**Background**

We spray crops for farmers who have small, scattered or wet fields where a tractor does damage or cannot get in. We run our own machines and repair them ourselves, and need a six-rotor crop-spraying drone. Two people take it from field to field in a covered pickup. It flies short sorties all day, and between them it gets a fresh battery and a full tank.

**Goals**

- Carry 16 litres (16 kg) of spray liquid.
- Total thrust of at least twice the loaded weight, for gusts and for pulling up at field edges.
- At least 7 minutes in the air with a full load on one battery.
- Spray at least 3 litres a minute, over a strip at least 4 m wide.
- Refill and change the battery in two minutes, without tools. The filling mouth must be at least 65 mm clear.
- A damaged arm or motor must be replaceable in a field workshop with hand tools and no soldering.

**Constraints**

- Packed for transport, it must fit a space 1.4 m across and 0.85 m high.
- No more than 30 kg with its battery and an empty tank.
- It lands on rough ground with stubble up to 80 mm high, which only the landing gear may touch. Landings with a full tank will sometimes be hard.
- It must run on 12-cell, 44.4 V lithium packs, which our field chargers take.
- It works in its own spray, in dust and sun, at 5 to 40 °C, and is hosed down every evening. Liquids include oily pesticide mixes.
- Volume: 400 a year.
- This is a middle-priced working machine. Purchase price matters, but so does the price of each crash.

**Design reasoning**

**What 16 litres asks of six rotors**

My first budget is 23 kg dry. Summing the parts in aluminium brings it nearer 25.6 kg, so I size for 41.6 kg at take-off, or 408 N. Each rotor then hovers at 68 N. I set the full-thrust case at 150 N a rotor: 6 × 150 / 408 = 2.2 times the weight.

The propeller is 762 mm across. Ideal hover power is T^1.5 / √(2ρA) = 530 W a rotor. At about 65% overall efficiency the six draw 4.9 kW, or 110 A at 44.4 V. A 22 Ah pack holds 977 Wh, so 80% of it lasts about 9.5 minutes in still air.

Hover needs about 2.4 N m at 2,700 rpm, and full thrust about 2.4 × 150 / 68 = 5.3 N m near 4,000 rpm. The bought 8120-class motor gives 3.5 N m continuously and 6 N m for seconds. It drives the propeller directly, so there is no gearbox to service.

**Where the heavy things hang**

The liquid is the one mass that disappears in flight, so the tank sits on the centre line between the legs. A tank 300 mm behind the centre would leave a 47 N m trim error that fades as it empties.

The battery lies on the tank, under the hub. On top of the canopy it would need posts through a 2.5 mm plastic shell.

The canopy has closed, sealed holes for the arms. Open notches would let it lift off, but would also let wash water in. The price is that the electronics must come out downward, on a hatch.

**Getting 2.4 m into a pickup**

Rotor centres stand 820 mm from the middle, which leaves 58 mm between discs and makes the machine 2,402 mm across. The arms must fold.

Folding them down fails. The nozzle rods reach 318 mm below the arms and would swing in to 134 mm from the centre, where the tank is. So each arm folds sideways by 100° about an upright pin, 452 mm out. The motors then stand 549 mm from the centre, and the machine measures about 1.24 m over the motor guards.

Rigid propellers would not fit: turned to stay inside 1.4 m, neighbours would cross. Each blade therefore pivots 25 mm from the motor axis and stows along the arm. It is 356 mm long from its pivot, against 368 mm from rotor to fold.

**A fold that may not work loose**

Full thrust puts 150 N × 0.368 m = 55 N m on the fold. An over-centre latch pulls on one side only, and its wear becomes play. I use a union nut: a sleeve hooks behind a cone on the outer half, screws onto M45 × 1.5 on the inner half and draws two square faces together. The pin's eye has 0.2 mm of play, so the faces and sleeve carry the load. A greased O-ring resists loosening. Both hinge halves are 7075, turned and milled.

**Arms and hub**

The arms are drawn 6061 tube, 40 × 1.5 mm. At the root clamp's mouth the moment is 150 × 0.684 = 103 N m. With a section modulus of 1,683 mm³ that is 61 MPa, against about 240 at yield. Fatigue at the clamp's edge, where the tube can fret, has still to be worked out. Carbon tubes of this size would save about 0.8 kg over six arms, but cost more to replace after a crash.

Each tube sits in an extruded, bored block between two 7075 plates, 3 and 2 mm thick. The plates' mid-planes are 54.5 mm apart, so they take the root moment as a couple of about 2 kN. The block is the shear web.

**Motor pods in the spray**

The mount is a die-cast bowl that holds the speed controller and forms half the clamp on the arm. At 2,400 a year a die beats milling each bowl from solid; it asks for draft and walls near 3.5 mm. A 4 mm aluminium deck closes the bowl and carries the motor. The rotor cap is closed on top, and its vanes draw air up through the coils. A 4 mm drain empties the bowl.

At 4,000 rpm each 61 g blade, with its centre of mass 169 mm out, pulls 0.061 × 0.169 × 419² = 1.8 kN. The milled hub and top plate share this pull. Blades are moulded in glass-filled nylon, as are the guards, which cover the outboard side only.

**Tank, pump and nozzles**

The tank is rotation-moulded HDPE, 3 mm thick. At 400 a year its mould costs far less than a blow mould, and both threaded necks form with it. It shrinks to within 1%, so the tray and pump bracket have slots. Brass inserts take the screws.

Six 015 fan nozzles pass 0.57 L/min each at 2.8 bar, 3.4 L/min in all, which suits a bought 12 V diaphragm pump. Nozzles hang under the rotors, whose wash carries the spray down. A separate boom would need its own folds.

**Legs for rough ground**

I take three times the loaded weight shared by four legs: 306 N each. The 15° splay gives a 134 mm lever at the leg socket's mouth, so 41 N m. On 25 × 1 mm tube that is 94 MPa. Foam sleeves on the skids soften the touch. Apart from the landing gear, the pump is the lowest part, 100 mm off the ground.

**Leads and hoses through a moving joint**

Power and throttle leads run inside the arms through a 20 mm way beside the pin, with spare length coiled in the inner tube. Hoses run under the arms in clips and end in push-in fittings. Each arm's power leads plug into one board, and its throttle lead into the flight controller. The motor leads have no fuse, because a blown one would stop a rotor in flight.

**Building and mending it**

The hub is built first, then the canopy, then finished arms are pushed in from outside. The electronics follow on their hatch, then legs, tank, skids and hoses. Battery and propellers come last.

To change an arm, take off the battery, lower the hatch by six screws, unplug the leads and hose, and undo three screws under the root. A blade comes off after its pivot screws and the top plate.

**Check against the brief**

- 16 litres: the tank holds about 18 litres to the brim by estimate, without baffles; to be confirmed by filling one that has them.
- Thrust: 2.2 times the weight on a full pack, by motor rating; to be tested.
- 7 minutes loaded: about 9.5 calculated, less in wind; to be tested.
- 3 L/min: 3.4 calculated; to be tested.
- 4 m strip: to be tested. The outer nozzles are 1.64 m apart, and fan and downwash must do the rest.
- Two-minute turnround: strap, plug and screw cap need no tools; to be timed, with the arming button's 15 seconds.
- Filling mouth: met, 74 mm against 65.
- Arm or motor change without soldering: met; an arm unplugs in the hub, a motor at its speed controller.
- Packed size: met, 1.24 m across and 763 mm high, in a space of 1.4 m and 850 mm.
- Mass: met on the parts' sum, about 26 kg of the 30 allowed.
- Stubble: met, 100 mm under the pump, or about 97 once the skids' foam has given way until the leg tees touch the ground, for stubble of 80.
- 44.4 V packs: met, the battery is a 12-cell one.
- Hard landings: 94 MPa calculated in the legs at three times the weight, and 188 if one skid takes it all, where the tube yields at about 240; the whole machine is to be drop-tested with a full tank.
- Hosing down, oily mixes, dust, sun and 5 to 40 °C: to be tested. First the EPDM collars, seals, grommets and skid plugs must change to an oil-resistant rubber, since EPDM swells in oil.
- Price: not costed, neither the machine nor the spares that a crash takes; both need pricing before release.

**Trade-offs, and what must still change**

- All six motors at rated torque would draw about 220 A, above the main plug's continuous 180 A. Hover draws 110 A. This stays open: the flight controller needs a limit that keeps long draws under 180 A.
- That plug is the only hard isolation. At every refill hands pass live propellers, and with the transmitter alone to hold them still, one slip on it would start them. So a sealed push button sits on the canopy's nose, wired to the flight controller. After each landing, and whenever the battery is plugged in, the controller is to refuse to arm until 15 seconds after the button has been pressed. The button is in the model, but the delay isn't yet, and must be programmed and proved before anyone relies on it. Whoever leaves the machine last presses it, and at a walk of 1 m/s is 15 m away by then. In flight the button does nothing.
- Steadiness with a part-full tank is missed: surging liquid could upset the machine near its crew. The mould must form baffles before slosh is tested in flight. Their places and depth have to be worked out, and what they take from the 2 litres to spare.
- Glass-filled blades bend more than carbon ones.
- Folded arms have no detent and must be strapped.

The model below still lacks the baffles and the oil-resistant rubber, and both hold up its release.

design.py (build123d, millimetres) builds the pieces and their assembly, and ends with product, the parts list, where each made piece names the folder of its shop programs. Its other words: bodies: what moves as one, the first standing still; joins: how the copies of a body hold; joints: a tree, each at 0 in the pose drawn; stops: copies that meet at the end of a range; couples: gears, screws, belts and cables; cables: drawn only; order: each copy with the way it comes from, and how far; show: about six seconds of the product at work; carries: the load of its use; yearly: how many are made in a year; spec: the ratings, loads, sizes and flows of such a product; drives: what moves each axis; tools: tool points with their payload; balances: it walks, flies, swims or balances. Part 1 of 4:

FILE: design.py
"""Agricultural spraying hexacopter: 16 litres, 1,640 mm wheelbase, six folding arms."""

import functools
import math

from build123d import *


# ---- Layout. The nose points between two arms; arm 1 lies along +x.
HEADING = -30
ARM_COUNT, ARM_PITCH = 6, 60
ARM_Z = 600
ROTOR_R = 820
ROTOR_ANGLES = (79, 155, 26, 84, 143, 11)

# ---- Threads
PITCH = {3: 0.5, 4: 0.7, 5: 0.8}
CLEAR = {3: 3.4, 4: 4.5, 5: 5.5}
GLUE_GAP, TUBE_GAP = 0.1, 0.25  # on the diameter: between machined faces, and against a drawn tube
G14_D, G14_PITCH, G14_DRILL = 13.157, 1.337, 11.8  # ISO 228 G1/4
SINK_D = 6.9  # ISO 10642, M3
LEAD_IN, CLAMP_PLAY, PILOT_PLAY, DRILL_POINT, CORE_DRAFT = 0.5, 0.1, 0.05, 0.3, 0.6
DOWEL_D, DOWEL_PRESS, DOWEL_PLAY, DOWEL_DRILL = 4, 0.02, 0.1, 3.8  # ISO 2338

# ---- Canopy, heights from the arms' axis
CANOPY_PLAN = ((151, 47), (105, 127), (46, 143), (37, 155))  # a quarter of the outline, at the arms' height
CANOPY_WALL, CANOPY_DRAFT, CANOPY_EDGE, CANOPY_CORNER, CHANNEL_BLEND = 2.5, 3, 4, 8, 12
CANOPY_TOP, CANOPY_CROWN_R, CANOPY_SKIRT = 60, 650, -54
CHANNEL_TOP, CHANNEL_R, CHANNEL_HALF, CHANNEL_SLOPE = 54, 520, 47, 30
CANOPY_NOTCH, NOTCH_CORNER = ((98, -54), (86, -34)), 6  # the skirt rises over the legs
CANOPY_FACE_R = 155
CANOPY_HOLE_D, CANOPY_SCREW_Z = 48, -14
WHIP_X, WHIP_Z, WHIP_HOLE_D = 62, -12, 6.5
BUTTON_Z, BUTTON_HOLE_D, BUTTON_D, BUTTON_PITCH, BUTTON_L, BUTTON_NUT = 10, 12.2, 12, 0.75, 18, (15, 2.5)  # M12 x 0.75, on the nose
SMA_D, SMA_PITCH, SMA_L = 6.35, 0.706, 8  # 1/4-36 UNS
COLLAR_D, COLLAR_T, COLLAR_NECK, COLLAR_NOTCH, COLLAR_GRIP = 58, 4, 4, 3, 1

# ---- Hub
PLATE_T, TOP_PLATE_T, PLATE_GAP, PLATE_CORNER = 3, 2, 52, 8
SEAL_GAP, SEAL_T = 2.2, 3  # between the lower plate and the canopy, and the foam strip that fills it
TOP_PLAN = ((116, 20), (140, 36), (101, 103), (76, 92), (42, 112), (38, 139))
HUB_OPENING_D = 144
HATCH_APOTHEM, HATCH_SCREW_R, HATCH_FOAM_T, HATCH_FOAM_SQUEEZE = 78, 81, 2, 0.6
CLINCH_D = 4.2  # press-in nuts, M3
GLAND_D, GLAND_PITCH, GLAND_HOLE_D, GLAND_NUT, GLAND_L = 12, 1.5, 12.2, (17, 5), 22  # M12 x 1.5
GROMMET_D, GROMMET_BORE, GROMMET_HEAD, GROMMET_BARB, GROMMET_LIP = 11, 7, 15, 12.4, 1.5
RISER_R, SENSOR_LEAD_ANGLE, PUMP_LEAD_ANGLE = 62, 45, -45  # where thin leads pass the board and the hatch
CLAMP_X, CLAMP_W, CLAMP_RADII, CLAMP_SCREW_Y = (76, 136), 58, (85, 130), 24.5
CLAMP_WINDOW_X, CLAMP_WINDOW_W, CLAMP_WAIST, CLAMP_CORNER = (91, 124), 36, 45, 2
CLAMP_LIP_D, CLAMP_MOUTH, ROOT_PLAY, STOP_HOLE_D = 34, 1, 0.15, 4.1
CLAMP_DOWEL_Y, CLAMP_DOWEL_L, CLAMP_DOWEL_SEAT, CLAMP_DOWEL_HOLE = -15, 8, 5, 6.5
CLAMP_SLIT, CLAMP_SLIT_Z, CLAMP_SLIT_Y, CLAMP_THREAD, CLAMP_PINCH_THREAD = 2.5, -10, 10, 9, 12
BRACKET_T, BRACKET_W, BRACKET_FOOT, BRACKET_H, BRACKET_HOLE = 3, 16, 20, 20, 14
BOARD_APOTHEM, BOARD_T, BOARD_CORNER, BOARD_SCREW_R, BOARD_HOLE_D, STANDOFF_L = 56, 2, 8, 55, 3.2, 30
BOARD_SCREW_ANGLES, ARM_SOCKET_R, MAIN_PADS = (60, 120, 240, 300), 38, ((50, 10), (50, -10))
MAIN_HOLE_D, XT60_PINS, XT30_PINS = 7.2, (7.2, 4.3), (5, 1.9)  # pins: pitch, hole
AUX_SOCKETS = ((-53, 7), (-53, -7))  # power module, pump regulator
PAD_T, CONTROLLER_BOX = 3, (52, 38, 16)
THROTTLE_SOCKETS = ((16, 11), (0, 11), (-16, 11), (-16, -11), (0, -11), (16, -11))  # on the flight controller, arms 1 to 6
SENSOR_SOCKETS = ((-20, 0), (-10, 0), (0, 0), (10, 0), (20, 0))  # satellite antenna, power module, receiver, flow meter, pump regulator
REGULATOR_BOX, REGULATOR_X, REGULATOR_EARS = (34, 47, 24), 12, 57
POWER_MODULE_BOX, POWER_MODULE_X = (26, 44, 14), -23
RECEIVER_BOX, RECEIVER_X, COAX_X = (22, 34, 8), -50, 6

# ---- Arm
TUBE_D, TUBE_WALL = 40, 1.5
TUBE_START_R, FOLD_R = 79, 452
FOLD_ANGLE, FOLD_PIN_Y, FOLD_PIN_D, FOLD_PIN_L = 100, 12, 5, 28
BARREL_D, SPIGOT_L, SPIGOT_BORE, SPIGOT_SCREW = 43, 46, 30, 24
INNER_SEAT, OUTER_SEAT, HINGE_WEB, LOCK_CONE_X = -29, 25, 14, 19  # tube ends, the web and the sleeve's seat, from the fold
FLANGE_D, FLANGE_T = 49, 3
LOCK_THREAD_D, LOCK_PITCH, LOCK_THREAD_START = 45, 1.5, -12  # M45 x 1.5
RING_GROOVE_X, RING_GROOVE_D, RING_GROOVE_W, RING_CORD = -24, 42, 2.65, 2  # O-ring 42 x 2, greased, which keeps the sleeve from working loose
KNUCKLE_R, KNUCKLE_FILLET, KNUCKLE_ROOM, TONGUE_T, KNUCKLE_PLAY = 6, 3.2, 9, 14, 0.1
PIN_SPOT_D, PIN_PRESS, PIN_PLAY, CABLE_BORE_D, CABLE_BORE_Y = 8, 0.02, 0.2, 20, -6  # the eye is loose, so that the sleeve bears the thrust
SLEEVE_L, SLEEVE_D, SLEEVE_BAND_D, SLEEVE_BAND, SLEEVE_SLIDE = 50, 54, 50, 5, 51
SLEEVE_FLUTES, FLUTE_FLOOR_R, FLUTE_W = 14, 25.2, (3.6, 6.4)
SLEEVE_MOUTH_D, SLEEVE_BORE, SLEEVE_TAIL_D, SLEEVE_THREAD, SLEEVE_RELIEF = 45.4, 43.4, 40.6, (-20.5, -11), 3.15
CLIP_RADII, CLIP_W, CLIP_WALL, CLIP_GRIP, CLIP_NECK, HOSE_Z = (284, 612), 6, 1.6, 1, 2, -40
CLIP_SCREW_Z = -28
HOSE_D, THIN_HOSE_D, SUCTION_HOSE_D = 8, 6, 12

# ---- Motor pod, from the motor's axis at the arm's height
POD_D, POD_TOP, POD_ROUND, POD_SWEEP, CAST_DRAFT = 97, 12, 20, 45, 1.5  # the bowl is rounded underneath, and sweeps into the saddle
POD_WALL, POD_FLOOR, BAY_END_X, CAST_CORNER, DECK_T, DECK_INSET, DECK_CORNER = 3.5, 6, -46.5, 1.5, 4, 0.3, 1
SADDLE_X, SADDLE_D, SADDLE_WALL_X, SADDLE_GAP = (-92, -52), 47, -48.5, 1
EAR_X, EAR_Y, EAR_SCREWS, EAR_SCREW_Y, EAR_T = (-91, -69), 30, (-85, -75), 25.5, (8, 7)
CAP_SLOTS, CAP_SLOT = (-82, -68), (3, 18)
POD_SCREW_R, POD_SCREW_Z, POD_BOSS_D, POD_POCKET_D = 41, 2, 10.5, 6.4  # the cover's screws go up through the bowl
POD_WINDOW_D, POD_WINDOW_Z, POD_WINDOW_L, PHASE_HOLE_X, DECK_HOLE_D = 20, -5, 7, 31, 20
POD_PIN_X, POD_PIN_L, TUBE_END_GAP = -72, 6, 1  # the pin places the mount, so the tube ends clear of the saddle's wall
DRAIN_X, DRAIN_D = 33, 4  # lets out what enters past the tube's end and the phase leads
ESC_D, ESC_H = 60, 11
PHASE_SOCKET_X, PHASE_SOCKET, PHASE_PLUG, PHASE_PLUG_SEAT, LAMP_SOCKET = -8, (14, 24, 11), (8, 21, 18), 6, (-6, 22)  # on the speed controller
LENS_X, LENS_D, LENS_H, LENS_WALL, LENS_ROUND, LENS_DRAFT, LENS_TILT = -40, 34, 21, 1.5, 10, 8, 18
LAMP_RING_H, LAMP_RING_W, LAMP_BOARD_D, LAMP_BOARD_T, LAMP_LEAD_Y, LAMP_HOLE_D = 2, 1.5, 26, 1.2, 10, 6
LAMP_BUSH, LAMP_BUSH_Z = (6.4, 2, 4.5), -22  # seals the lead in its hole: outside, bore, length
BEARING_BORE, BEARING_D, BEARING_W, BEARING_FIT, SHAFT_PLAY, SPACER_PLAY = 12, 24, 6, 0.01, 0.02, 0.2  # 6901
PRELOAD_WASHER, PRELOAD_GAP = (15.6, 12.2, 0.25, 4), 2  # wave spring: outside, bore, thickness, turns; and its fitted height
SPRING_WAVES, SPRING_PRESS = 3.5, 0.2  # waves a turn, and how far each end is drawn into what it presses on
PILOT_D, PILOT_H, PILOT_DEPTH, CARRIER_FLANGE_D, CARRIER_FLANGE_T, CARRIER_SCREW_R = 30, 1.5, 1.6, 46, 5, 19.5
CARRIER_D, CARRIER_STEP_D, CARRIER_LIP_D, CARRIER_LIP, UPPER_BEARING_TOP = 32, 34, 21, 2, 43
STATOR_D, STATOR_Z, STATOR_H, STATOR_SLOTS, WINDING_R, WINDING_END = 81, 20, 20, 36, (25, 39), 3
COIL_GAP, COIL_GAP_R = 1.2, 27  # the air rises between the coils
BELL_D, BELL_Z, BELL_JOINT_D, MAGNET_BORE, MAGNET_COUNT = 91, (14, 46), 87, 82, 42
CAP_TOP, CAP_FLAT_R, CAP_SHOULDER, CAP_RIM_Z = 57, 22, (42, 53), 50
CAP_BOSS_D, CAP_POCKET_D, CAP_POCKET_Z = 15.5, 82, 49
VANE_COUNT, VANE_R, VANE_T, VANE_POST_W = 8, 22, 3, 12
SHAFT_HEAD_D, SHAFT_HEAD_H, SHAFT_PRESS, SHAFT_TIP = 16, 2.5, 0.04, 4
CIRCLIP_GROOVE_D, CIRCLIP_GROOVE_W, CIRCLIP_T = 11.5, 1.1, 1  # DIN 471, 12

# ---- Propeller, heights from the rotor cap's top
PIVOT_R, PIVOT_D, PIVOT_PLAY, PIVOT_SEAT, BLADE_EYE_D, CLEVIS_PLAY = 25, 8, 0.03, 2.5, 8.2, 0.2
PIVOT_BORE, DRAG_WASHER, DRAG_RECESS = 5.3, (18, 13, 0.25, 2), (18.5, 0.6)  # a light wave spring, which holds a stowed blade, and its recess
CLEVIS_END, CLEVIS_W, CLEVIS_WAIST, CLEVIS_T, CLEVIS_FILLET = 50, 24, 18, 12, 3.2
HUB_FLANGE_T, HUB_SCREWS, HUB_BLOCK_L, HUB_RELIEF = 4, (22, 28), 25, (34, 5)
WASHER_D, WASHER_T, ROOT_T, ROOT_END, ROOT_TIP = 22, 0.5, 6, 30, 46
PLATE_EAR_T, PLATE_BAR = 4, (92, 16, 3)
BLADE_ROWS = (  # radius, leading edge, trailing edge, blade angle, thickness
    (44, 10, -10, 0, 5), (56, 11.5, -11.5, 0, 5), (68, 13, -14, 10, 5), (82, 15, -19, 19, 5), (100, 16, -27, 24, 4.8), (120, 17, -33, 24, 4.6), (145, 18, -35, 22, 4.4),
    (180, 18, -33, 18.5, 4.2), (215, 17, -30, 16, 3.9), (250, 16, -27, 14, 3.6), (285, 14, -23, 12.5, 3.2), (320, 12, -19, 11, 2.8), (350, 10, -15.5, 10, 2.4),
    (368, 8.5, -13.5, 9.5, 2.1), (377, 6.5, -12, 9, 1.8), (381, 2.5, -8.5, 9, 1.4))

# ---- Motor guard
GUARD_FOOT, GUARD_HEAD = (55, -43), (61, 40)  # radius and height of the cone that the posts stand on
GUARD_SPAN, GUARD_POSTS = 64, (-60, -30, 0, 30, 60)
HOOP_W, HOOP_T, POST_W, POST_T = 8, 4, (6, 4.5), 4
LATTICE_T, SPOKE_W, RIM_W, HUB_RING = 3, 4, 2.5, (26, 5)  # ring: radius, width
PILLAR_R, PILLAR_D = 24, 8
LUG_R, LUG_W, LUG_Z, LUG_RIB = 56.5, 5, (-15, -11), 0.5  # on the mount: a stop behind each post, and the rib over it

# ---- Drop rod and nozzle, heights from the arm's axis
ROD_D, ROD_WALL, ROD_Z = 16, 1.5, (-55, -226)
ROD_SOCKET_D, ROD_SOCKET_END, ROD_FLANGE_D, ROD_FLANGE_T, ROD_SCREW_Y = 21, -90, 36, 4.5, 14
ROD_SLOT_Z, ROD_SLOT, ADAPTER_D, ADAPTER_L, ADAPTER_SPIGOT, ADAPTER_BORE, ADAPTER_SCREW = -103, (8, 20), 19, 16, 16, 7, 8
ADAPTER_THREAD, ADAPTER_WEB = 10.5, 2
NOZZLE_VALVE_Z, NOZZLE_CAP_Z, NOZZLE_TIP_Z = -19, -45, -76  # from the adapter's end
NOZZLE_STEM, NOZZLE_BARB = 8, (4.4, 20)  # barb: diameter, top
REDUCER_AT, REDUCER_TILT, REDUCER_L = (-53, -67), 20, 32

# ---- Landing gear
LEG_X, LEG_SPLAY, LEG_D, LEG_WALL = 66, 15, 25, 1
SKID_Y, SKID_D, SKID_WALL, SKID_L = 262, 18, 1.5, 466
FOAM_D, FOAM_L, FOAM_GRIP, PLUG_D, PLUG_H = 32, 100, 0.6, 20, 12
PLUG_STEM, PLUG_BORE, PLUG_GRIP, SKID_PILOT = 14, 9, 0.6, 2.3
SOCKET_D, SOCKET_HEAD_D, SOCKET_L, SOCKET_FLOOR, SOCKET_BOLT, SOCKET_SCREWS = 32, 36, 55, 17, 40, 19
SOCKET_SLIT, SOCKET_SLIT_L = 1.5, 35
TEE_RING_D, TEE_RING_L, TEE_SOCKET_D, TEE_H, TEE_FLOOR, TEE_SLIT, TEE_SLIT_Z, TEE_EAR = 25, 28, 31, 48, 13, 2, 18, (20, 42, 9, 11)  # ear: x, z, diameter, thickness
TEE_THROAT = (22, 4)  # diameter, floor
TANK_CLAMP_Z, TANK_CLAMP_D, TANK_CLAMP_T, TAB_T, TAB_X, TAB_SCREW_X = 292, 32, 12, 8, (-6, 29), 23
PINCH_EAR, PINCH_SCREW_Y, PINCH_SLIT = (12, 24), -20, 2.5  # ear: width, reach

# ---- Tank, in the aircraft's own axes, heights from the floor
TANK_ROWS = (  # height, nose, tail, half width, corner at the nose, corner at the tail
    (170, 70, 70, 60, 16, 16), (218, 162, 178, 138, 20, 16), (280, 170, 185, 178, 49, 46), (342, 178, 192, 143, 40, 28), (370, 122, 180, 118, 26, 22))
FLANK_GAP = 19  # from the legs' axes to the flat along each flank, on which the clamps bear
TANK_WALL, TANK_EDGE, TANK_BLEND = 3, 9, 6
FILLER_X, FILLER_D, FILLER_Z = -276, 80, (402, 430)
SPOUT_HALF, SPOUT_CORNER, SPOUT_CHIN, SPOUT_BLEND, SPOUT_ROOT = 48, 28, 355, 3, (-150, 222)  # root: x, bottom
SPOUT_ROOF = (-90, 358)  # it meets the top of the tank, so that no air is trapped there
OUTLET_D, OUTLET_END, OUTLET_BOSS = 48, 148, (20, 8)
SCOOP_X, SCOOP_Z, SCOOP_HALF = 104, 346, 62
PUMP_TOP, PUMP_TILT, PUMP_BACK, PUMP_RECESS_HALF, PUMP_RECESS_TOP = (186, 268), 16, 31, 48, 16
PUMP_D, PUMP_MOTOR_L, PUMP_HEAD_D, PUMP_L, PUMP_PORT_Z = 50, 108, 58, 168, -150
PUMP_BRACKET_T, PUMP_BRACKET_W, PUMP_BRACKET_Z, PUMP_SCREW_Y, PUMP_TANK_SCREWS, PUMP_FOOT_SCREWS = 3, 84, (6, -128), 34, (-3, -28), (-94, -118)
PUMP_BRACKET_WINDOW, PUMP_FOOT_T = (100, 40), 4
PUMP_SLOT, TRAY_SLOT = (7, 5.5), (10, 6.2)  # the tank shrinks to within 1%
INSERT_D, INSERT_L, INSERT_SOCKET_L, SOCKET_BLEND = 10, 10, 11, 1.5  # knurled brass inserts, M5, which melt their way in; tabs, tray and bracket bear on their faces
NECK_BLEND, NECK_LIP, NECK_DRAFT = 1, 1.5, 1
NECK_PITCH, NECK_TURNS, RIDGE_START, RIDGE_FLANK, RIDGE_RELIEF = 5, 2, 4, 30, 0.2  # the moulded thread of both necks
RIDGE_W, RIDGE_H, NECK_PLAY = 2.5, 1, 0.2  # the outlet's: low enough that its cap strips off the core
FILLER_RIDGE_W, FILLER_RIDGE_H, FILLER_PLAY = 3, 1.7, 0.5  # the filler's: parallel, deep and loose, since the wide neck's shrinkage scatters more
LID_GROOVE_W, LID_RUN_OUT = 1.5, (-2.5, -8.5)  # in the filler cap: the floor of its thread, and the relief behind it
LID_WALL, LID_SKIRT, LID_H, GASKET_T, GASKET_W, GASKET_SQUEEZE = 2.5, 3, 23, 2, 7, 0.3
LID_RIB_D, LID_RIB_H, OUTLET_RIBS = 3, 1.2, 32  # grip ribs of the outlet cap
LID_RIM_W, LID_RIM_H = 2.5, 4
BREATHER_HEAD, BREATHER_NUT = (18, 7), (17, 5)  # across flats, height
BREATHER_D, BREATHER_PITCH, BREATHER_HOLE_D, BREATHER_L, BREATHER_BORE = 12, 1.5, 12.2, 10, 5  # M12 x 1.5
BATTERY_BOX, BATTERY_RAIL, BATTERY_INSET = (210, 160, 106), 12, (3, 2)  # its case lies inside its corner guards and rails
TRAY_T, TRAY_PLAN, TRAY_WINDOW = 2, (170, 140), (40, 50, 90)
TRAY_STOP_W, TRAY_STOP_H, TRAY_STOP_PLAY = 60, (10, 26), 1  # front lip and rear stop
CHEEK_T, CHEEK_FOOT, CHEEK_X, CHEEK_TOP_X, CHEEK_H, CHEEK_SCREWS, CHEEK_SCREW_Y = 2, 28, (-62, 18), 18, 84, (-54, -6), 100
CHEEK_SHOULDER, CHEEK_PLAY = 14, 0.5
GRIP_PAD, GRIP_PAD_Y = (160, 20, 1), 57
STRAP_W, STRAP_T, STRAP_SLOT = 25, 1.5, (27, 4, 74)  # slot: length, width, height
STRAP_ENDS = (-45, -25)  # where its sewn end and its hooked end lie on the pack

# ---- Satellite antenna
MAST_ARM, MAST_R, MAST_D, MAST_Z = 4, 222, 4, (24, 154)
MAST_FLAT, MAST_FLAT_L, MAST_SCREW_Z = 0.5, 8, 29
MAST_CLAMP_D, MAST_CLAMP_T, MAST_BOSS, MAST_EAR = 46, 10, (12, 34), (32, 6, 27)  # ear: reach, half height, screw
ANTENNA_D, ANTENNA_H, ANTENNA_Z = 62, 17, 146

# ---- Plumbing and leads, in the aircraft's own axes
LOW_TEE, HIGH_TEE, FRONT_UNION = (-45, 152, 192), (-96, 100, 522), (88, 142, 522)  # on both sides
TEE_REACH, UNION_L, HOSE_GRIP = 19, 34, 12
Y_PIECE, Y_HEADING, Y_REACH, Y_SPREAD = (128, -128, 124), -110, 24, 7
METER_REACH, METER_STEM, METER_TOP, ELBOW_DROP, ELBOW_REACH, PUMP_PORT_Y = (20, 32), 14, 13, 16, 26, 46
BATTERY_PLUG_AT, BATTERY_PLUG, PLUG_PIN = (92, 440), (44, 20, 32), (10, 14, 10)
XT60, XT60_PLUG, XT30, XT30_PLUG = (8.5, 16, 16), 8, (10.5, 5.5, 12), 8
SIGNAL_PLUG, SIGNAL_SEAT, COAX_PLUG = (3, 6, 12), 5, (3.5, 10)
PUMP_PLUG_AT, SERVICE_LOOP_R, BRAID_D = (88, -188, 340), 14, 12
MAIN_LEAD_D, ARM_LEAD_D, PHASE_LEAD_D, SIGNAL_D, THIN_LEAD_D = 6.5, 4.5, 3, 2.6, 2
COIL_R, COIL_PITCH, COIL_TURNS, COIL_START = 12, 72, 3, 124  # spare lead in each inner tube

# ---- Sizes that follow
LOWER_Z = ARM_Z - PLATE_GAP / 2 - PLATE_T
TOP_Z = ARM_Z + PLATE_GAP / 2
HATCH_TOP = LOWER_Z - HATCH_FOAM_T + HATCH_FOAM_SQUEEZE
HATCH_Z = HATCH_TOP - PLATE_T
BOARD_Z = HATCH_TOP + STANDOFF_L
TUBE_BORE = TUBE_D - 2 * TUBE_WALL
INNER_TUBE_L = FOLD_R + INNER_SEAT - TUBE_START_R
OUTER_TUBE_L = ROTOR_R + SADDLE_X[1] - TUBE_END_GAP - FOLD_R - OUTER_SEAT
POD_BOTTOM = -SADDLE_D / 2
BAY_Z, COVER_Z = POD_BOTTOM + POD_FLOOR, POD_TOP - DECK_T
LOWER_BEARING_Z = POD_TOP - PILOT_H
BLADE_Z = CLEVIS_T + WASHER_T + ROOT_T / 2
CLEVIS_GAP = ROOT_T + 2 * WASHER_T + CLEVIS_PLAY
PIVOT_L = CLEVIS_GAP + 2 * PIVOT_SEAT
CABLE_BORE_L = HINGE_WEB + LEAD_IN
CAP_BOSS_Z = UPPER_BEARING_TOP + PRELOAD_GAP
CONTROLLER_TOP = PAD_T + CONTROLLER_BOX[2]
TRAY_STOP_X = BATTERY_BOX[0] / 2 - BATTERY_INSET[0] + TRAY_STOP_PLAY
SKID_Z = FOAM_D / 2
LEG_SPAN = (LOWER_Z - SKID_Z) / math.cos(math.radians(LEG_SPLAY))
LEG_TOP_Y = SKID_Y - LEG_SPAN * math.sin(math.radians(LEG_SPLAY))
LEG_L = LEG_SPAN - SOCKET_FLOOR - TEE_FLOOR
TANK_BOTTOM, TANK_TOP = TANK_ROWS[0][0], TANK_ROWS[-1][0]
FILLER_NECK_H, OUTLET_NECK_H = FILLER_Z[1] - FILLER_Z[0], TANK_BOTTOM - OUTLET_END
LID_ROOM = 2 * (RIDGE_H + NECK_PLAY)  # a cap's bore, over its neck's diameter
LID_GAP = GASKET_T - GASKET_SQUEEZE
FILLER_THREAD, OUTLET_THREAD = (FILLER_RIDGE_W, FILLER_RIDGE_H, 0), (RIDGE_W, RIDGE_H, NECK_DRAFT)  # width, height, draft
LID_BORE = FILLER_D + 2 * FILLER_PLAY
LID_THREAD_D = LID_BORE + 2 * FILLER_RIDGE_H
LID_RUN_OUT_D = LID_THREAD_D + RIDGE_RELIEF
LID_THREAD_Z = (LID_GROOVE_W - FILLER_RIDGE_W) / 2 + (FILLER_RIDGE_H + FILLER_PLAY) * math.tan(math.radians(RIDGE_FLANK)) - LID_GAP - RIDGE_START
FILLER_GASKET, OUTLET_GASKET = ((d + GASKET_SQUEEZE, d - 2 * GASKET_W) for d in (LID_BORE, OUTLET_D + LID_ROOM))
BATTERY_Z = TANK_TOP + TRAY_T + GRIP_PAD[2]
TANK_CLAMP_ALONG = (TANK_CLAMP_Z - SKID_Z) / math.cos(math.radians(LEG_SPLAY))
NOSE_X = CANOPY_PLAN[0][0]

# ---- Frames
AIRCRAFT = Rot(0, 0, HEADING)
ARM_ANGLES = [k * ARM_PITCH - HEADING for k in range(ARM_COUNT)]  # from the nose
LEG_FRAMES = [Pos(x, side * SKID_Y, SKID_Z) * Rot(side * LEG_SPLAY, 0, 0) for side in (-1, 1) for x in (LEG_X, -LEG_X)]
TANK_CLAMP_FRAMES = [leg * Pos(0, 0, TANK_CLAMP_ALONG) * Rot(180 * (leg.position.Y > 0), 180 * (leg.position.X > 0), 0) for leg in LEG_FRAMES]  # x toward the other leg, y toward the tank
PUMP_FRAME = Pos(PUMP_TOP[0], 0, PUMP_TOP[1]) * Rot(0, PUMP_TILT, 0)
FILLER_LIP, OUTLET_LIP = Pos(FILLER_X, 0, FILLER_Z[1]), Pos(0, 0, OUTLET_END) * Rot(180, 0, 0)
UP, DOWN, OUT, IN, LEFT, RIGHT = (0, 0, 1), (0, 0, -1), (1, 0, 0), (-1, 0, 0), (0, 1, 0), (0, -1, 0)
ON_BASE = (Align.CENTER, Align.CENTER, Align.MIN)


def tan(degrees):
    return math.tan(math.radians(degrees))


def polar(radius, degrees):
    return (radius * math.cos(math.radians(degrees)), radius * math.sin(math.radians(degrees)))


def aim(at, way):
    """A place whose z axis points along way."""
    return Location(Plane(origin=at, z_dir=way))


def four_quarters(quarter):
    """An outline that is symmetric about both axes, anticlockwise."""
    half = [*quarter, *((-x, y) for x, y in reversed(quarter))]
    return [*half, *((-x, -y) for x, y in half)]


def turned(profile, axis=Axis.Z, mode=Mode.ADD):
    """Revolves (diameter, station) points about the Z or the X axis."""
    with BuildSketch(Plane.XZ) as section:
        Polygon(*[(d / 2, s) if axis == Axis.Z else (s, d / 2) for d, s in profile], align=None)
    revolve(section.sketch, axis, mode=mode)


def round_bar(d, at, way, length, mode=Mode.ADD):
    add(Solid.make_cylinder(d / 2, length, Plane(origin=at, z_dir=way)), mode=mode)


def bore(d, at, way, depth):
    round_bar(d, at, way, depth, Mode.SUBTRACT)


def tapped(d, at, way, depth):
    """A blind metric thread, with its tap drill three pitches deeper."""
    bore(d, at, way, depth)
    bore(d - PITCH[d], at, way, depth + 3 * PITCH[d])


def block(xs, ys, zs, mode=Mode.ADD):
    add(Solid.make_box(xs[1] - xs[0], ys[1] - ys[0], zs[1] - zs[0], Plane(origin=(xs[0], ys[0], zs[0]))), mode=mode)


def inside_corners(sketch):
    """The re-entrant corners of a sketch, which a cutter leaves round."""
    face = sketch.faces()[0]
    plane = Plane(face)
    around = [plane.x_dir * x + plane.y_dir * y for x, y in (polar(0.05, 5 + 15 * k) for k in range(24))]
    return [v for v in face.outer_wire().vertices() if sum(face.is_inside(Vector(v) + step) for step in around) > 13]


# ======== Canopy

def canopy_outline(inset):
    with BuildSketch() as plan:
        Polygon(*four_quarters(CANOPY_PLAN), align=None)
        if inset:
            offset(amount=-inset, kind=Kind.INTERSECTION)
    return plan.sketch


@functools.cache
def canopy_body(inset, bottom=CANOPY_SKIRT):
    """The canopy as a solid, inset from its outer skin: faceted walls, a crowned top and a channel from nose to tail."""
    with BuildPart() as body:
        extrude(Pos(0, 0, bottom) * canopy_outline(inset + bottom * tan(CANOPY_DRAFT)), CANOPY_TOP + 10 - bottom, taper=CANOPY_DRAFT)
        with Locations((0, 0, CANOPY_TOP - CANOPY_CROWN_R)):
            Sphere(CANOPY_CROWN_R - inset, rotation=(0, 90, 0), mode=Mode.INTERSECT)
        floor, half = CHANNEL_R - inset, CHANNEL_HALF - inset * tan(CHANNEL_SLOPE / 2)
        with BuildSketch(Plane.YZ.shift_origin((0, 0, CHANNEL_TOP - CHANNEL_R))) as channel:
            Polygon((-half, floor), (half, floor), (half + 30 / tan(CHANNEL_SLOPE), floor + 30), (-half - 30 / tan(CHANNEL_SLOPE), floor + 30), align=None)
        spine = Axis((0, 0, CHANNEL_TOP - CHANNEL_R), LEFT)
        revolve(channel.sketch.rotate(spine, -30), spine, 60, mode=Mode.SUBTRACT)
        fillet([e for e in body.edges() if e.bounding_box().size.X > 250], CHANNEL_BLEND)
        fillet([e for e in body.edges() if e.bounding_box().size.Z > 60], CANOPY_CORNER - inset)
        walls = [f for f in body.faces() if f.bounding_box().size.Z > 60]
        fillet([e for f in walls for e in f.edges() if e.bounding_box().min.Z > 0], CANOPY_EDGE - inset)
    return body.part


def canopy_wall_at(x, z):
    """A place on the canopy's right flank, between the side arm and the front arm, facing out."""
    (x0, y0), (x1, y1) = CANOPY_PLAN[2], CANOPY_PLAN[1]
    out = Vector(y0 - y1, x0 - x1, 0).normalized()
    at = Vector(x, -(y0 + (y1 - y0) * (x - x0) / (x1 - x0)), z) - out * z * tan(CANOPY_DRAFT)
    return Plane(origin=at, x_dir=Vector(UP).cross(out), z_dir=out + Vector(0, 0, tan(CANOPY_DRAFT)))


def canopy_end_at(end, z):
    """A place on the canopy's nose (end 1) or tail (end -1), facing out."""
    return Plane(origin=(end * (NOSE_X - z * tan(CANOPY_DRAFT)), 0, z), z_dir=(end, 0, tan(CANOPY_DRAFT)))


def canopy_screw_seats():
    return [canopy_end_at(end, CANOPY_SCREW_Z) for end in (1, -1)]


def canopy_notch():
    with BuildPart() as cut:
        with BuildSketch(Plane.XZ) as notch:
            (x0, z0), (x1, z1) = CANOPY_NOTCH
            Polygon((-x0, z0 - 5), (x0, z0 - 5), (x0, z0), (x1, z1), (-x1, z1), (-x0, z0), align=None)
            fillet(notch.vertices().group_by(Axis.Y)[-1], NOTCH_CORNER)
        extrude(amount=2 * CANOPY_FACE_R, both=True)
    return cut.part


def canopy_shell():
    """As it leaves the mould."""
    with BuildPart() as shell:
        add(canopy_body(0))
        add([canopy_body(CANOPY_WALL, CANOPY_SKIRT - 5), canopy_notch()], mode=Mode.SUBTRACT)
    return shell.part


def make_canopy():
    with BuildPart() as canopy:
        add(canopy_shell())
        for angle in ARM_ANGLES:
            bore(CANOPY_HOLE_D, (*polar(CANOPY_FACE_R - 8, angle), 0), (*polar(1, angle), 0), 16)
        for seat, d in [*((seat, CLEAR[3]) for seat in canopy_screw_seats()), (canopy_wall_at(WHIP_X, WHIP_Z), WHIP_HOLE_D), (canopy_end_at(1, BUTTON_Z), BUTTON_HOLE_D)]:
            bore(d, seat.origin + seat.z_dir, -seat.z_dir, 5)
    return canopy.part


# ======== Propeller

def aerofoil_share(radius):
    """From 0 at the flat root to 1 where the aerofoil is fully formed."""
    return min(max((radius - BLADE_ROWS[1][0]) / 45, 0), 1)


def blade_section(radius, lead, trail, angle, thickness):
    """A cambered aerofoil across the blade. Its nose and tail are its outermost points seen from above, so it draws from a two-part mould."""
    points, aerofoil = [], aerofoil_share(radius)
    for k in range(21):
        turn = math.radians(18 * k - 90)
        along = (1 - math.cos(turn)) / 2
        y = lead + (trail - lead) * along
        half = thickness / 2 * math.sin(turn) * (1 + 0.35 * aerofoil * math.cos(turn))
        camber = 0.16 * aerofoil * (lead - trail) * along * (1 - along)
        points.append(Vector(radius - PIVOT_R, y, y * tan(angle) + camber + half))
    return Wire([Edge.make_spline(points, [(points[1] - points[-2]) / 2] * 2, parameters=list(range(21)), scale=False)])


def clevis_stop_angle():
    """How far a blade swings before its tongue meets the hub's block."""
    x, y = PIVOT_R - HUB_BLOCK_L / 2, CLEVIS_WAIST / 2
    return 180 - math.degrees(math.atan2(y, x) + math.asin(CLEVIS_W / 2 / math.hypot(x, y)))


@functools.cache
def make_blade_ccw():
    """Origin at the pivot."""
    with BuildPart() as blade:
        add(Solid.make_loft([blade_section(*row) for row in BLADE_ROWS]))
        with BuildSketch():
            Circle(CLEVIS_W / 2)
            Polygon((0, -CLEVIS_W / 2), (ROOT_END, -CLEVIS_W / 2), (ROOT_TIP, -2), (ROOT_TIP, 2), (ROOT_END, CLEVIS_W / 2), (0, CLEVIS_W / 2), align=None)
        extrude(amount=ROOT_T / 2, both=True, taper=2)
        bore(BLADE_EYE_D, (0, 0, -ROOT_T), UP, 2 * ROOT_T)
    return blade.part


def make_blade_cw():
    with BuildPart() as blade:
        add(make_blade_ccw())
        mirror(about=Plane.XZ, mode=Mode.REPLACE)
    return blade.part


# ======== Motor guard

def guard_cone_r(z):
    (r0, z0), (r1, z1) = GUARD_FOOT, GUARD_HEAD
    return r0 + (r1 - r0) * (z - z0) / (z1 - z0)


GUARD_SCREWS = [polar(PILLAR_R, angle) for angle in GUARD_POSTS[::2]]


def guard_screw_holes():
    height = POD_BOTTOM - GUARD_FOOT[1]
    return [Solid.make_cone(CLEAR[3] / 2 + height * tan(CORE_DRAFT), CLEAR[3] / 2, height, Plane(origin=(x, y, GUARD_FOOT[1]))) for x, y in GUARD_SCREWS]


def make_guard():
    """A hoop on five posts, and an open floor of five spokes and a thin rim that reaches under the pod."""
    (foot_r, foot_z), (head_r, head_z) = GUARD_FOOT, GUARD_HEAD
    first, span = GUARD_POSTS[0], GUARD_POSTS[-1] - GUARD_POSTS[0]
    with BuildPart() as guard:
        with BuildSketch(Plane.XY.offset(foot_z)):
            for radius, width in (HUB_RING, (foot_r - RIM_W / 2, RIM_W)):
                with BuildLine(mode=Mode.PRIVATE) as arc:
                    CenterArc((0, 0), radius, first, span)
                SlotArc(arc.line.edges()[0], width)
            with PolarLocations(PILLAR_R, len(GUARD_POSTS), first, span, endpoint=True):
                Rectangle(foot_r - PILLAR_R, SPOKE_W, align=(Align.MIN, Align.CENTER))
            with Locations(*GUARD_SCREWS):
                Circle(PILLAR_D / 2)
        extrude(amount=LATTICE_T)
        for angle in GUARD_POSTS:
            with BuildSketch(Plane.XY.offset(foot_z).rotated((0, 0, angle)), mode=Mode.PRIVATE) as foot:
                Polygon((foot_r - 0.4, -POST_W[0] / 2), (foot_r + POST_T, -POST_W[1] / 2), (foot_r + POST_T, POST_W[1] / 2), (foot_r - 0.4, POST_W[0] / 2), align=None)
            add(Solid.extrude(foot.sketch.faces()[0], Vector(*polar(head_r - foot_r, angle), head_z - foot_z)))
        with BuildSketch(Plane.XZ.rotated((0, 0, -GUARD_SPAN))):
            Polygon((guard_cone_r(head_z - HOOP_T), head_z - HOOP_T), (head_r + HOOP_W - 0.7, head_z - HOOP_T), (head_r + HOOP_W - 0.5, head_z), (head_r, head_z), align=None)
        revolve(axis=Axis.Z, revolution_arc=2 * GUARD_SPAN)
        with Locations(*[(x, y, foot_z + LATTICE_T) for x, y in GUARD_SCREWS]):
            Cone(PILLAR_D / 2, PILLAR_D / 2 - 0.3, POD_BOTTOM - foot_z - LATTICE_T, align=ON_BASE)
        add(guard_screw_holes(), mode=Mode.SUBTRACT)
    return guard.part


# ======== Tank

def faceted(corners, grow, radius, flats=()):
    """The convex solid through these corners, less what lies beyond the flats, grown all round, with rounded edges."""
    with BuildPart() as lump:
        ConvexPolyhedron(corners)
        for flat in flats:
            split(bisect_by=flat, keep=Keep.BOTTOM)
        if grow:
            offset(amount=grow, kind=Kind.INTERSECTION)
        fillet(lump.edges(), radius + grow)
    return lump.part


def creases(part):
    """The edges at which two faces meet at an angle."""
    beside = {}
    for face in part.faces():
        for edge in face.edges():
            beside.setdefault(edge, []).append(face)
    return [edge for edge, (a, *b) in beside.items() if b and a.normal_at(edge @ 0.5).get_angle(b[0].normal_at(edge @ 0.5)) > 3]


def circles_about(part, place):
    return [edge for edge in part.edges().filter_by(GeomType.CIRCLE) if edge.arc_center == place.position]


def tank_corners():
    """Each row is an eight-sided outline."""
    return [(x, side * y, z) for z, nose, tail, half, at_nose, at_tail in TANK_ROWS for side in (1, -1)
            for x, y in ((nose, half - at_nose), (nose - at_nose, half), (at_tail - tail, half), (-tail, half - at_tail))]


def spout_corners():
    """A sloping duct that ends in a six-sided platform under the neck."""
    x, bottom = SPOUT_ROOT
    platform = [(FILLER_X + px, py) for px, py in four_quarters(((SPOUT_HALF, SPOUT_HALF - SPOUT_CORNER), (SPOUT_HALF - SPOUT_CORNER, SPOUT_HALF)))]
    slope = (SPOUT_CHIN - bottom) / (x - FILLER_X + SPOUT_HALF)
    chin = [(px, py, bottom + slope * (x - px)) for px, py in platform if px < FILLER_X]
    deck = [(px, py, FILLER_Z[0]) for px, py in platform if px < FILLER_X] + [(FILLER_X + SPOUT_HALF, side * SPOUT_HALF, FILLER_Z[0]) for side in (1, -1)]
    return chin + deck + [(px, side * SPOUT_HALF, z) for side in (1, -1) for px, z in ((x, bottom), SPOUT_ROOF)]


def pump_recess_corners():
    seat = -PUMP_BACK - PUMP_BRACKET_T
    return [tuple((PUMP_FRAME * Pos(seat + out, side * (PUMP_RECESS_HALF + out * tan(35)), z)).position) for out in (0, 90) for z in (PUMP_RECESS_TOP + out * tan(25), -200) for side in (1, -1)]


def tank_inserts():
    """The places of the inserts, each facing out of the tank: four for the leg clamps, four for the tray, four for the pump."""
    legs = [frame * aim((TAB_SCREW_X, FLANK_GAP, 0), RIGHT) for frame in TANK_CLAMP_FRAMES]
    tray = [Pos(-side * x, side * CHEEK_SCREW_Y, TANK_TOP) for side in (-1, 1) for x in CHEEK_SCREWS]
    pump = [PUMP_FRAME * aim((-PUMP_BACK - PUMP_BRACKET_T, side * PUMP_SCREW_Y, z), OUT) for side in (1, -1) for z in PUMP_TANK_SCREWS]
    return legs + tray + pump


def drafted(d, z, draft=NECK_DRAFT):
    """The diameter of a neck, or of a cap's bore, at a height below the lip or the ceiling."""
    return d - 2 * z * tan(draft)


def thread_ridge(d, way, top, width, height, draft):
    """A coarse right-hand thread that stands out of (way 1) or into (way -1) this diameter, from the height top downward."""
    corners = ((-height / 2, -way), (height, -way), (height - RIDGE_RELIEF, way), (-height / 2, way))
    with BuildPart() as ridge:
        for z in [top - NECK_PITCH * (turn + 1) for turn in range(NECK_TURNS)]:
            radius = drafted(d, z, draft) / 2
            with BuildLine() as path:
                Helix(NECK_PITCH, NECK_PITCH, radius, center=(0, 0, z), cone_angle=-draft)
            with BuildSketch(Plane.XZ) as section:
                Polygon(*[(radius + way * rise, z + side * (width / 2 - rise * tan(RIDGE_FLANK))) for rise, side in corners], align=None)
            sweep(section.sketch, path.line, is_frenet=True)
    return ridge.part


def neck(d, height, ridge, inset):
    """Its lip is z = 0. A chamfer leaves the lip narrow, so that a hand can screw it into the gasket."""
    foot, edge, draft = -height - 2 * TANK_WALL, NECK_LIP - TANK_WALL, ridge[2]
    head = [(drafted(d, -inset, draft) - 2 * inset, -inset)] if inset else [(drafted(d, edge, draft), edge), (d + 2 * edge, 0)]
    with BuildPart() as stub:
        turned([(0, foot), (drafted(d, foot, draft) - 2 * inset, foot), *head, (0, -inset)])
        if not inset:
            add(thread_ridge(d, 1, -RIDGE_START, *ridge))
    return stub.part


@functools.cache
def tank_body(inset):
    """The tank as a solid, inset from its outer skin, with its necks still shut."""
    flats = [Plane(place) for place in tank_inserts()[:4:2]]
    with BuildPart() as tank:
        add(faceted(tank_corners(), -inset, TANK_EDGE, flats))
        add(faceted(spout_corners(), -inset, TANK_BLEND))
        fillet(creases(tank.part), SPOUT_BLEND + inset)
        scoop = [(x, side * (SCOOP_HALF + rise), SCOOP_Z + rise) for rise in (0, 40) for x in (SCOOP_X - rise, 260) for side in (1, -1)]
        for pocket in (scoop, pump_recess_corners()):
            add(faceted(pocket, inset, TANK_BLEND + 1), mode=Mode.SUBTRACT)
            fillet(creases(tank.part), TANK_BLEND - inset)
        for lip, d, height, ridge in ((FILLER_LIP, FILLER_D, FILLER_NECK_H, FILLER_THREAD), (OUTLET_LIP, OUTLET_D, OUTLET_NECK_H, OUTLET_THREAD)):
            add(lip * neck(d, height, ridge, inset))
            fillet(circles_about(tank.part, lip * Pos(0, 0, -height - inset)), NECK_BLEND + inset)
        for place in tank_inserts():  # blind sockets
            plane = Plane(place)
            pin = Solid.make_cylinder(INSERT_D / 2 + inset, INSERT_SOCKET_L + inset + 1, Plane(origin=plane.origin + plane.z_dir, z_dir=-plane.z_dir))
            add(pin.fillet(inset, pin.edges().filter_by(GeomType.CIRCLE).sort_by_distance(plane.origin)[-1:]) if inset else pin, mode=Mode.SUBTRACT)
        if inset:
            fillet([edge for place in tank_inserts() for edge in circles_about(tank.part, place * Pos(0, 0, -inset))], SOCKET_BLEND)
    return tank.part


def make_tank():
    with BuildPart() as tank:
        add(tank_body(0))
        add(tank_body(TANK_WALL), mode=Mode.SUBTRACT)
        bore(FILLER_D - 2 * TANK_WALL, FILLER_LIP.position, DOWN, TANK_WALL)
        bore(OUTLET_D - 2 * TANK_WALL, OUTLET_LIP.position, UP, TANK_WALL)
    return tank.part


def cap_radius(neck_d, z):
    """The outside of a cap's skirt, with its draft."""
    return (neck_d + LID_ROOM) / 2 + LID_SKIRT + (LID_WALL - z) * tan(NECK_DRAFT)


def cap_core(neck_d):
    """The room in a cap, with the groove that moulds its thread. The thread bears under the neck's once the gasket is squeezed."""
    rim, d = LID_WALL - LID_H, neck_d + LID_ROOM
    bearing = RIDGE_W - LID_ROOM / 2 * tan(RIDGE_FLANK)
    with BuildPart() as core:
        turned([(0, 0), (d, 0), (drafted(d, rim), rim), (0, rim)])
        add(thread_ridge(d, -1, -LID_GAP - RIDGE_START - bearing, *OUTLET_THREAD), mode=Mode.SUBTRACT)
    return core.part


def filler_cap_core():
    """Plain, with stock for the bore."""
    rim, d = LID_WALL - LID_H, FILLER_D
    with BuildPart() as core:
        turned([(0, 0), (d, 0), (drafted(d, rim), rim), (0, rim)])
    return core.part


def filler_cap_moulding():
    """Open downward from its ceiling at z = 0: a smooth skirt, a raised rim round its top, and a hole for the breather."""
    rim, crest = LID_WALL - LID_H, LID_WALL + LID_RIM_H
    inside = 2 * (cap_radius(FILLER_D, crest) - LID_RIM_W)
    with BuildPart() as cap:
        turned([(0, rim), *((2 * cap_radius(FILLER_D, z), z) for z in (rim, crest)), (inside, crest), (inside - LID_RIM_H / 2, LID_WALL), (0, LID_WALL)])
        fillet(cap.edges().group_by(Axis.Z)[-1], LID_RIM_W / 3)
        add(filler_cap_core(), mode=Mode.SUBTRACT)
        bore(BREATHER_HOLE_D, (0, 0, 0), UP, LID_WALL)
    return cap.part


def filler_cap_bore():
    rim = LID_WALL - LID_H
    return [(LID_BORE + 2 * LEAD_IN, rim), (LID_BORE, rim + LEAD_IN), (LID_BORE, 0)]


def make_filler_cap():
    """Its thread bears under the neck's once the gasket is squeezed. Too deep to strip off a core, it is cut."""
    with BuildPart() as groove:
        with BuildLine() as path:
            Helix(NECK_PITCH, NECK_PITCH, LID_THREAD_D / 2)
        with BuildSketch(Plane.XZ) as section:
            corners = ((0, -1), (0, 1), (FILLER_RIDGE_H + FILLER_PLAY, 1), (FILLER_RIDGE_H + FILLER_PLAY, -1))
            Polygon(*[(LID_THREAD_D / 2 - rise, side * (LID_GROOVE_W / 2 + rise * tan(RIDGE_FLANK))) for rise, side in corners], align=None)
        sweep(section.sketch, path.line, is_frenet=True)
    with BuildPart() as cap:
        add(filler_cap_moulding())
        turned([(0, LID_WALL - LID_H), *filler_cap_bore(), (0, 0)], mode=Mode.SUBTRACT)
        bore(LID_RUN_OUT_D, (0, 0, LID_RUN_OUT[0]), DOWN, LID_RUN_OUT[0] - LID_RUN_OUT[1])
        for turn in range(1, math.ceil(LID_H / NECK_PITCH)):
            add(Pos(0, 0, LID_THREAD_Z - turn * NECK_PITCH) * groove.part, mode=Mode.SUBTRACT)
    return cap.part


def outlet_cap_moulding():
    """With grip ribs, and a boss whose hole is cored for the tap."""
    rim = LID_WALL - LID_H
    with BuildPart() as cap:
        turned([(0, rim), *((2 * cap_radius(OUTLET_D, z), z) for z in (rim, LID_WALL)), (0, LID_WALL)])
        fillet(cap.edges().sort_by(Axis.Z)[-1], LID_WALL - 0.5)
        with Locations((0, 0, rim)):
            with PolarLocations(cap_radius(OUTLET_D, rim) + LID_RIB_H - LID_RIB_D / 2, OUTLET_RIBS):
                Cone(LID_RIB_D / 2, LID_RIB_D / 2 + rim * tan(1), -rim, rotation=(0, 0, 180), align=ON_BASE)
        with Locations((0, 0, LID_WALL)):
            Cone(OUTLET_BOSS[0] / 2, OUTLET_BOSS[0] / 2 - 0.2, OUTLET_BOSS[1], align=ON_BASE)
        add([cap_core(OUTLET_D), outlet_cap_pin()], mode=Mode.SUBTRACT)
    return cap.part


def outlet_cap_pin():
    return Solid.make_cone(G14_DRILL / 2 - 0.1, G14_DRILL / 2 - 0.3, LID_WALL + OUTLET_BOSS[1])


def make_outlet_cap():
    """Its boss takes the G1/4 elbow below and the strainer above, with a gap between their studs."""
    with BuildPart() as cap:
        add(outlet_cap_moulding())
        bore(G14_D, (0, 0, 0), UP, LID_WALL + OUTLET_BOSS[1])
    return cap.part

def flat_ring(outside, inside, thickness):
    with BuildPart() as ring:
        with BuildSketch():
            Circle(outside / 2)
            Circle(inside / 2, mode=Mode.SUBTRACT)
        extrude(amount=thickness)
    return ring.part


def make_filler_gasket():
    return flat_ring(*FILLER_GASKET, GASKET_T)


def make_outlet_gasket():
    return flat_ring(*OUTLET_GASKET, GASKET_T)


TRAY_HOLES = [(-side * x, side * CHEEK_SCREW_Y) for side in (-1, 1) for x in CHEEK_SCREWS]


def tray_outline(front, rear):
    """Flat, with a tongue that reaches to x = front and one to x = rear."""
    with BuildSketch() as tray:
        Rectangle(*TRAY_PLAN)
        for side in (-1, 1):
            with Locations((-side * sum(CHEEK_X) / 2, side * (BATTERY_BOX[1] / 2 + CHEEK_FOOT) / 2)):
                Rectangle(CHEEK_X[1] - CHEEK_X[0], BATTERY_BOX[1] / 2 + CHEEK_FOOT)
        fillet(tray.vertices(), 4)
        with Locations(((front + rear) / 2, 0)):
            Rectangle(front - rear, TRAY_STOP_W)
        with Locations((-TRAY_WINDOW[0], 0), (TRAY_WINDOW[0], 0)):
            RectangleRounded(*TRAY_WINDOW[1:], 10, mode=Mode.SUBTRACT)
        with Locations(*TRAY_HOLES):
            SlotOverall(*TRAY_SLOT, rotation=90, mode=Mode.SUBTRACT)
    return tray.sketch


def make_battery_tray():
    """The pack is lifted over the front lip and lies between it and the rear stop."""
    with BuildPart() as stops:
        for turn, height in zip((-90, 90), TRAY_STOP_H):
            with BuildPart(mode=Mode.PRIVATE) as stop:
                bent_angle((-TRAY_STOP_W / 2, TRAY_STOP_W / 2), 3 * TRAY_T, height, TRAY_T)
            add(Rot(0, 0, turn) * Pos(0, TRAY_STOP_X + TRAY_T, 0) * stop.part)
    with BuildPart() as tray:
        extrude(tray_outline(TRAY_STOP_X - 2 * TRAY_T, 2 * TRAY_T - TRAY_STOP_X), TRAY_T)
        add(stops.part)
    return tray.part


def bent_angle(xs, foot, height, thickness, lean=0):
    """A sheet angle along x: its foot lies on z = 0 toward -y, its upright's outer face rises from y = 0 and leans over the foot."""
    with BuildSketch(Plane.YZ.offset(xs[0])) as section:
        top = Vector(-height * tan(lean), height)
        across = Vector(-1, -tan(lean)).normalized() * thickness
        heel = (-thickness * tan(lean) - thickness / math.cos(math.radians(lean)), thickness)
        Polygon((-foot, 0), (0, 0), top, top + across, heel, (-foot, thickness), align=None)
        fillet(section.vertices().sort_by_distance((*heel, 0))[0], thickness)
        fillet(section.vertices().sort_by_distance((0, 0, 0))[0], 2 * thickness)
    extrude(section.sketch, xs[1] - xs[0], dir=OUT)


def cheek_slots():
    with BuildSketch() as slots:
        with Locations(*[(x, BATTERY_BOX[1] / 2 + CHEEK_PLAY - CHEEK_SCREW_Y) for x in CHEEK_SCREWS]):
            SlotOverall(*TRAY_SLOT, rotation=90)
    return slots.sketch


def make_battery_cheek():
    with BuildPart() as cheek:
        bent_angle(CHEEK_X, CHEEK_FOOT, CHEEK_H, CHEEK_T)
        with BuildSketch(Plane.XZ):
            Polygon((CHEEK_X[0], CHEEK_SHOULDER), (-CHEEK_TOP_X, CHEEK_H), (CHEEK_X[0], CHEEK_H), align=None)
            with Locations((0, STRAP_SLOT[2])):
                RectangleRounded(*STRAP_SLOT[:2], 1)
        extrude(amount=CHEEK_T, mode=Mode.SUBTRACT)
        extrude(cheek_slots(), CHEEK_T, mode=Mode.SUBTRACT)
    return cheek.part


def pump_bracket_outline():
    with BuildSketch() as outline:
        with Locations((-sum(PUMP_BRACKET_Z) / 2, 0)):
            RectangleRounded(PUMP_BRACKET_Z[0] - PUMP_BRACKET_Z[1], PUMP_BRACKET_W, 6)
            RectangleRounded(*PUMP_BRACKET_WINDOW, 8, mode=Mode.SUBTRACT)
        with Locations(*[(-z, side * PUMP_SCREW_Y) for z in PUMP_TANK_SCREWS for side in (1, -1)]):
            SlotOverall(*PUMP_SLOT, rotation=90, mode=Mode.SUBTRACT)
        with Locations(*[(-z, side * PUMP_SCREW_Y) for z in PUMP_FOOT_SCREWS for side in (1, -1)]):
            Circle(CLEAR[4] / 2, mode=Mode.SUBTRACT)
    return outline.sketch


def make_pump_bracket():
    """Lies flat."""
    with BuildPart() as bracket:
        extrude(pump_bracket_outline(), PUMP_BRACKET_T)
    return bracket.part


# ======== Hub

def round_the_hub(x, y):
    """A point of an arm's own frame, at each of the six arms."""
    return [tuple(Vector(x, y).rotate(Axis.Z, angle))[:2] for angle in ARM_ANGLES]


CLAMP_HOLES = [at for r in CLAMP_RADII for y in (-CLAMP_SCREW_Y, CLAMP_SCREW_Y) for at in round_the_hub(r, y)]
DOWEL_HOLES = [at for r in CLAMP_RADII for at in round_the_hub(r, CLAMP_DOWEL_Y)]
STOP_HOLES = round_the_hub(CLAMP_RADII[0], 0)
SOCKET_PATTERN = [(x * SOCKET_SCREWS / 2, y * SOCKET_SCREWS / 2) for x in (1, -1) for y in (1, -1)]
SOCKET_HOLES = [(x + dx, y + dy) for y in (-LEG_TOP_Y, LEG_TOP_Y) for x in (LEG_X, -LEG_X) for dx, dy in SOCKET_PATTERN]
HATCH_HOLES = [polar(HATCH_SCREW_R, k * ARM_PITCH) for k in range(ARM_COUNT)]
BOARD_HOLES = [polar(BOARD_SCREW_R, angle) for angle in BOARD_SCREW_ANGLES]
BRACKET_HEEL_X = NOSE_X - CANOPY_WALL + PLATE_GAP / 2 * tan(CANOPY_DRAFT)
BRACKET_HOLES = [(end * (BRACKET_HEEL_X - BRACKET_HOLE), 0) for end in (1, -1)]
REGULATOR_HOLES = [(REGULATOR_X, side * REGULATOR_EARS / 2) for side in (1, -1)]
LEAD_HOLES = [polar(RISER_R, angle) for angle in (SENSOR_LEAD_ANGLE, PUMP_LEAD_ANGLE)]


def rounded_polygon(points, radius):
    with BuildSketch() as outline:
        Polygon(*points, align=None)
        fillet(outline.vertices(), radius)
    return outline.sketch


def hexagon(apothem, radius):
    """Its flats face the arms."""
    return rounded_polygon([polar(apothem / math.cos(math.radians(30)), ARM_PITCH * k) for k in range(6)], radius)


# Holes of the three plates, by diameter
LOWER_PLATE_HOLES = {CLEAR[4]: CLAMP_HOLES + STOP_HOLES + SOCKET_HOLES, CLEAR[3]: BRACKET_HOLES, CLINCH_D: HATCH_HOLES, DOWEL_D + DOWEL_PLAY: DOWEL_HOLES}
TOP_PLATE_HOLES = {CLEAR[4]: CLAMP_HOLES, DOWEL_D + DOWEL_PLAY: DOWEL_HOLES}
HATCH_PLATE_HOLES = {CLEAR[3]: HATCH_HOLES + BOARD_HOLES + REGULATOR_HOLES, GROMMET_D: LEAD_HOLES, GLAND_HOLE_D: MAIN_PADS}


def inside_the_canopy(gap):
    """The canopy's inner wall at the height of the lower plate, less a gap."""
    with BuildSketch() as wall:
        add(canopy_outline(CANOPY_WALL - (PLATE_GAP + PLATE_T) / 2 * tan(CANOPY_DRAFT)))
        fillet(wall.vertices() - inside_corners(wall.sketch_local), CANOPY_CORNER - CANOPY_WALL)
        offset(amount=-gap)
    return wall.sketch


def lower_plate_outline():
    with BuildSketch() as outline:
        add(inside_the_canopy(SEAL_GAP))
        Circle(HUB_OPENING_D / 2, mode=Mode.SUBTRACT)
    return outline.sketch


def top_plate_outline():
    with BuildSketch() as outline:
        add(rounded_polygon(four_quarters(TOP_PLAN), PLATE_CORNER))
        Circle(HUB_OPENING_D / 2, mode=Mode.SUBTRACT)
    return outline.sketch


def hatch_outline():
    return hexagon(HATCH_APOTHEM, PLATE_CORNER)


def hub_plate(outline, holes, thickness=PLATE_T):
    with BuildPart() as plate:
        with BuildSketch():
            add(outline)
            for d, centres in holes.items():
                with Locations(*centres):
                    Circle(d / 2, mode=Mode.SUBTRACT)
        extrude(amount=thickness)
    return plate.part


def make_lower_plate():
    return hub_plate(lower_plate_outline(), LOWER_PLATE_HOLES)


def make_top_plate():
    return hub_plate(top_plate_outline(), TOP_PLATE_HOLES, TOP_PLATE_T)


def make_hatch():
    """Carries all the electronics, and comes off downward, since the arms hold the canopy on."""
    return hub_plate(hatch_outline(), HATCH_PLATE_HOLES)


def make_hatch_gasket():
    with BuildPart() as gasket:
        with BuildSketch():
            add(hatch_outline())
            Circle(HUB_OPENING_D / 2, mode=Mode.SUBTRACT)
            with Locations(*HATCH_HOLES):
                Circle(CLEAR[3] / 2, mode=Mode.SUBTRACT)
        extrude(amount=HATCH_FOAM_T)
    return gasket.part


def make_canopy_seal():
    """A foam strip round the lower plate's edge, which the canopy's draft squeezes by over a quarter."""
    with BuildPart() as seal:
        extrude(inside_the_canopy(SEAL_GAP - SEAL_T), PLATE_T)
        extrude(inside_the_canopy(SEAL_GAP), PLATE_T, mode=Mode.SUBTRACT)
    return seal.part


def root_clamp_plan():
    """The extruded section: two jaws, and the two webs that join them."""
    length, middle = CLAMP_WINDOW_X[1] - CLAMP_WINDOW_X[0], sum(CLAMP_WINDOW_X) / 2
    with BuildSketch() as plan:
        with Locations((sum(CLAMP_X) / 2, 0)):
            Rectangle(CLAMP_X[1] - CLAMP_X[0], CLAMP_W)
        with Locations((middle, 0)):
            Rectangle(length, CLAMP_WINDOW_W, mode=Mode.SUBTRACT)
        with Locations((middle, CLAMP_WAIST), (middle, -CLAMP_WAIST)):
            Rectangle(length, CLAMP_WAIST, mode=Mode.SUBTRACT)
        fillet(plan.vertices(), CLAMP_CORNER)
    return plan.sketch
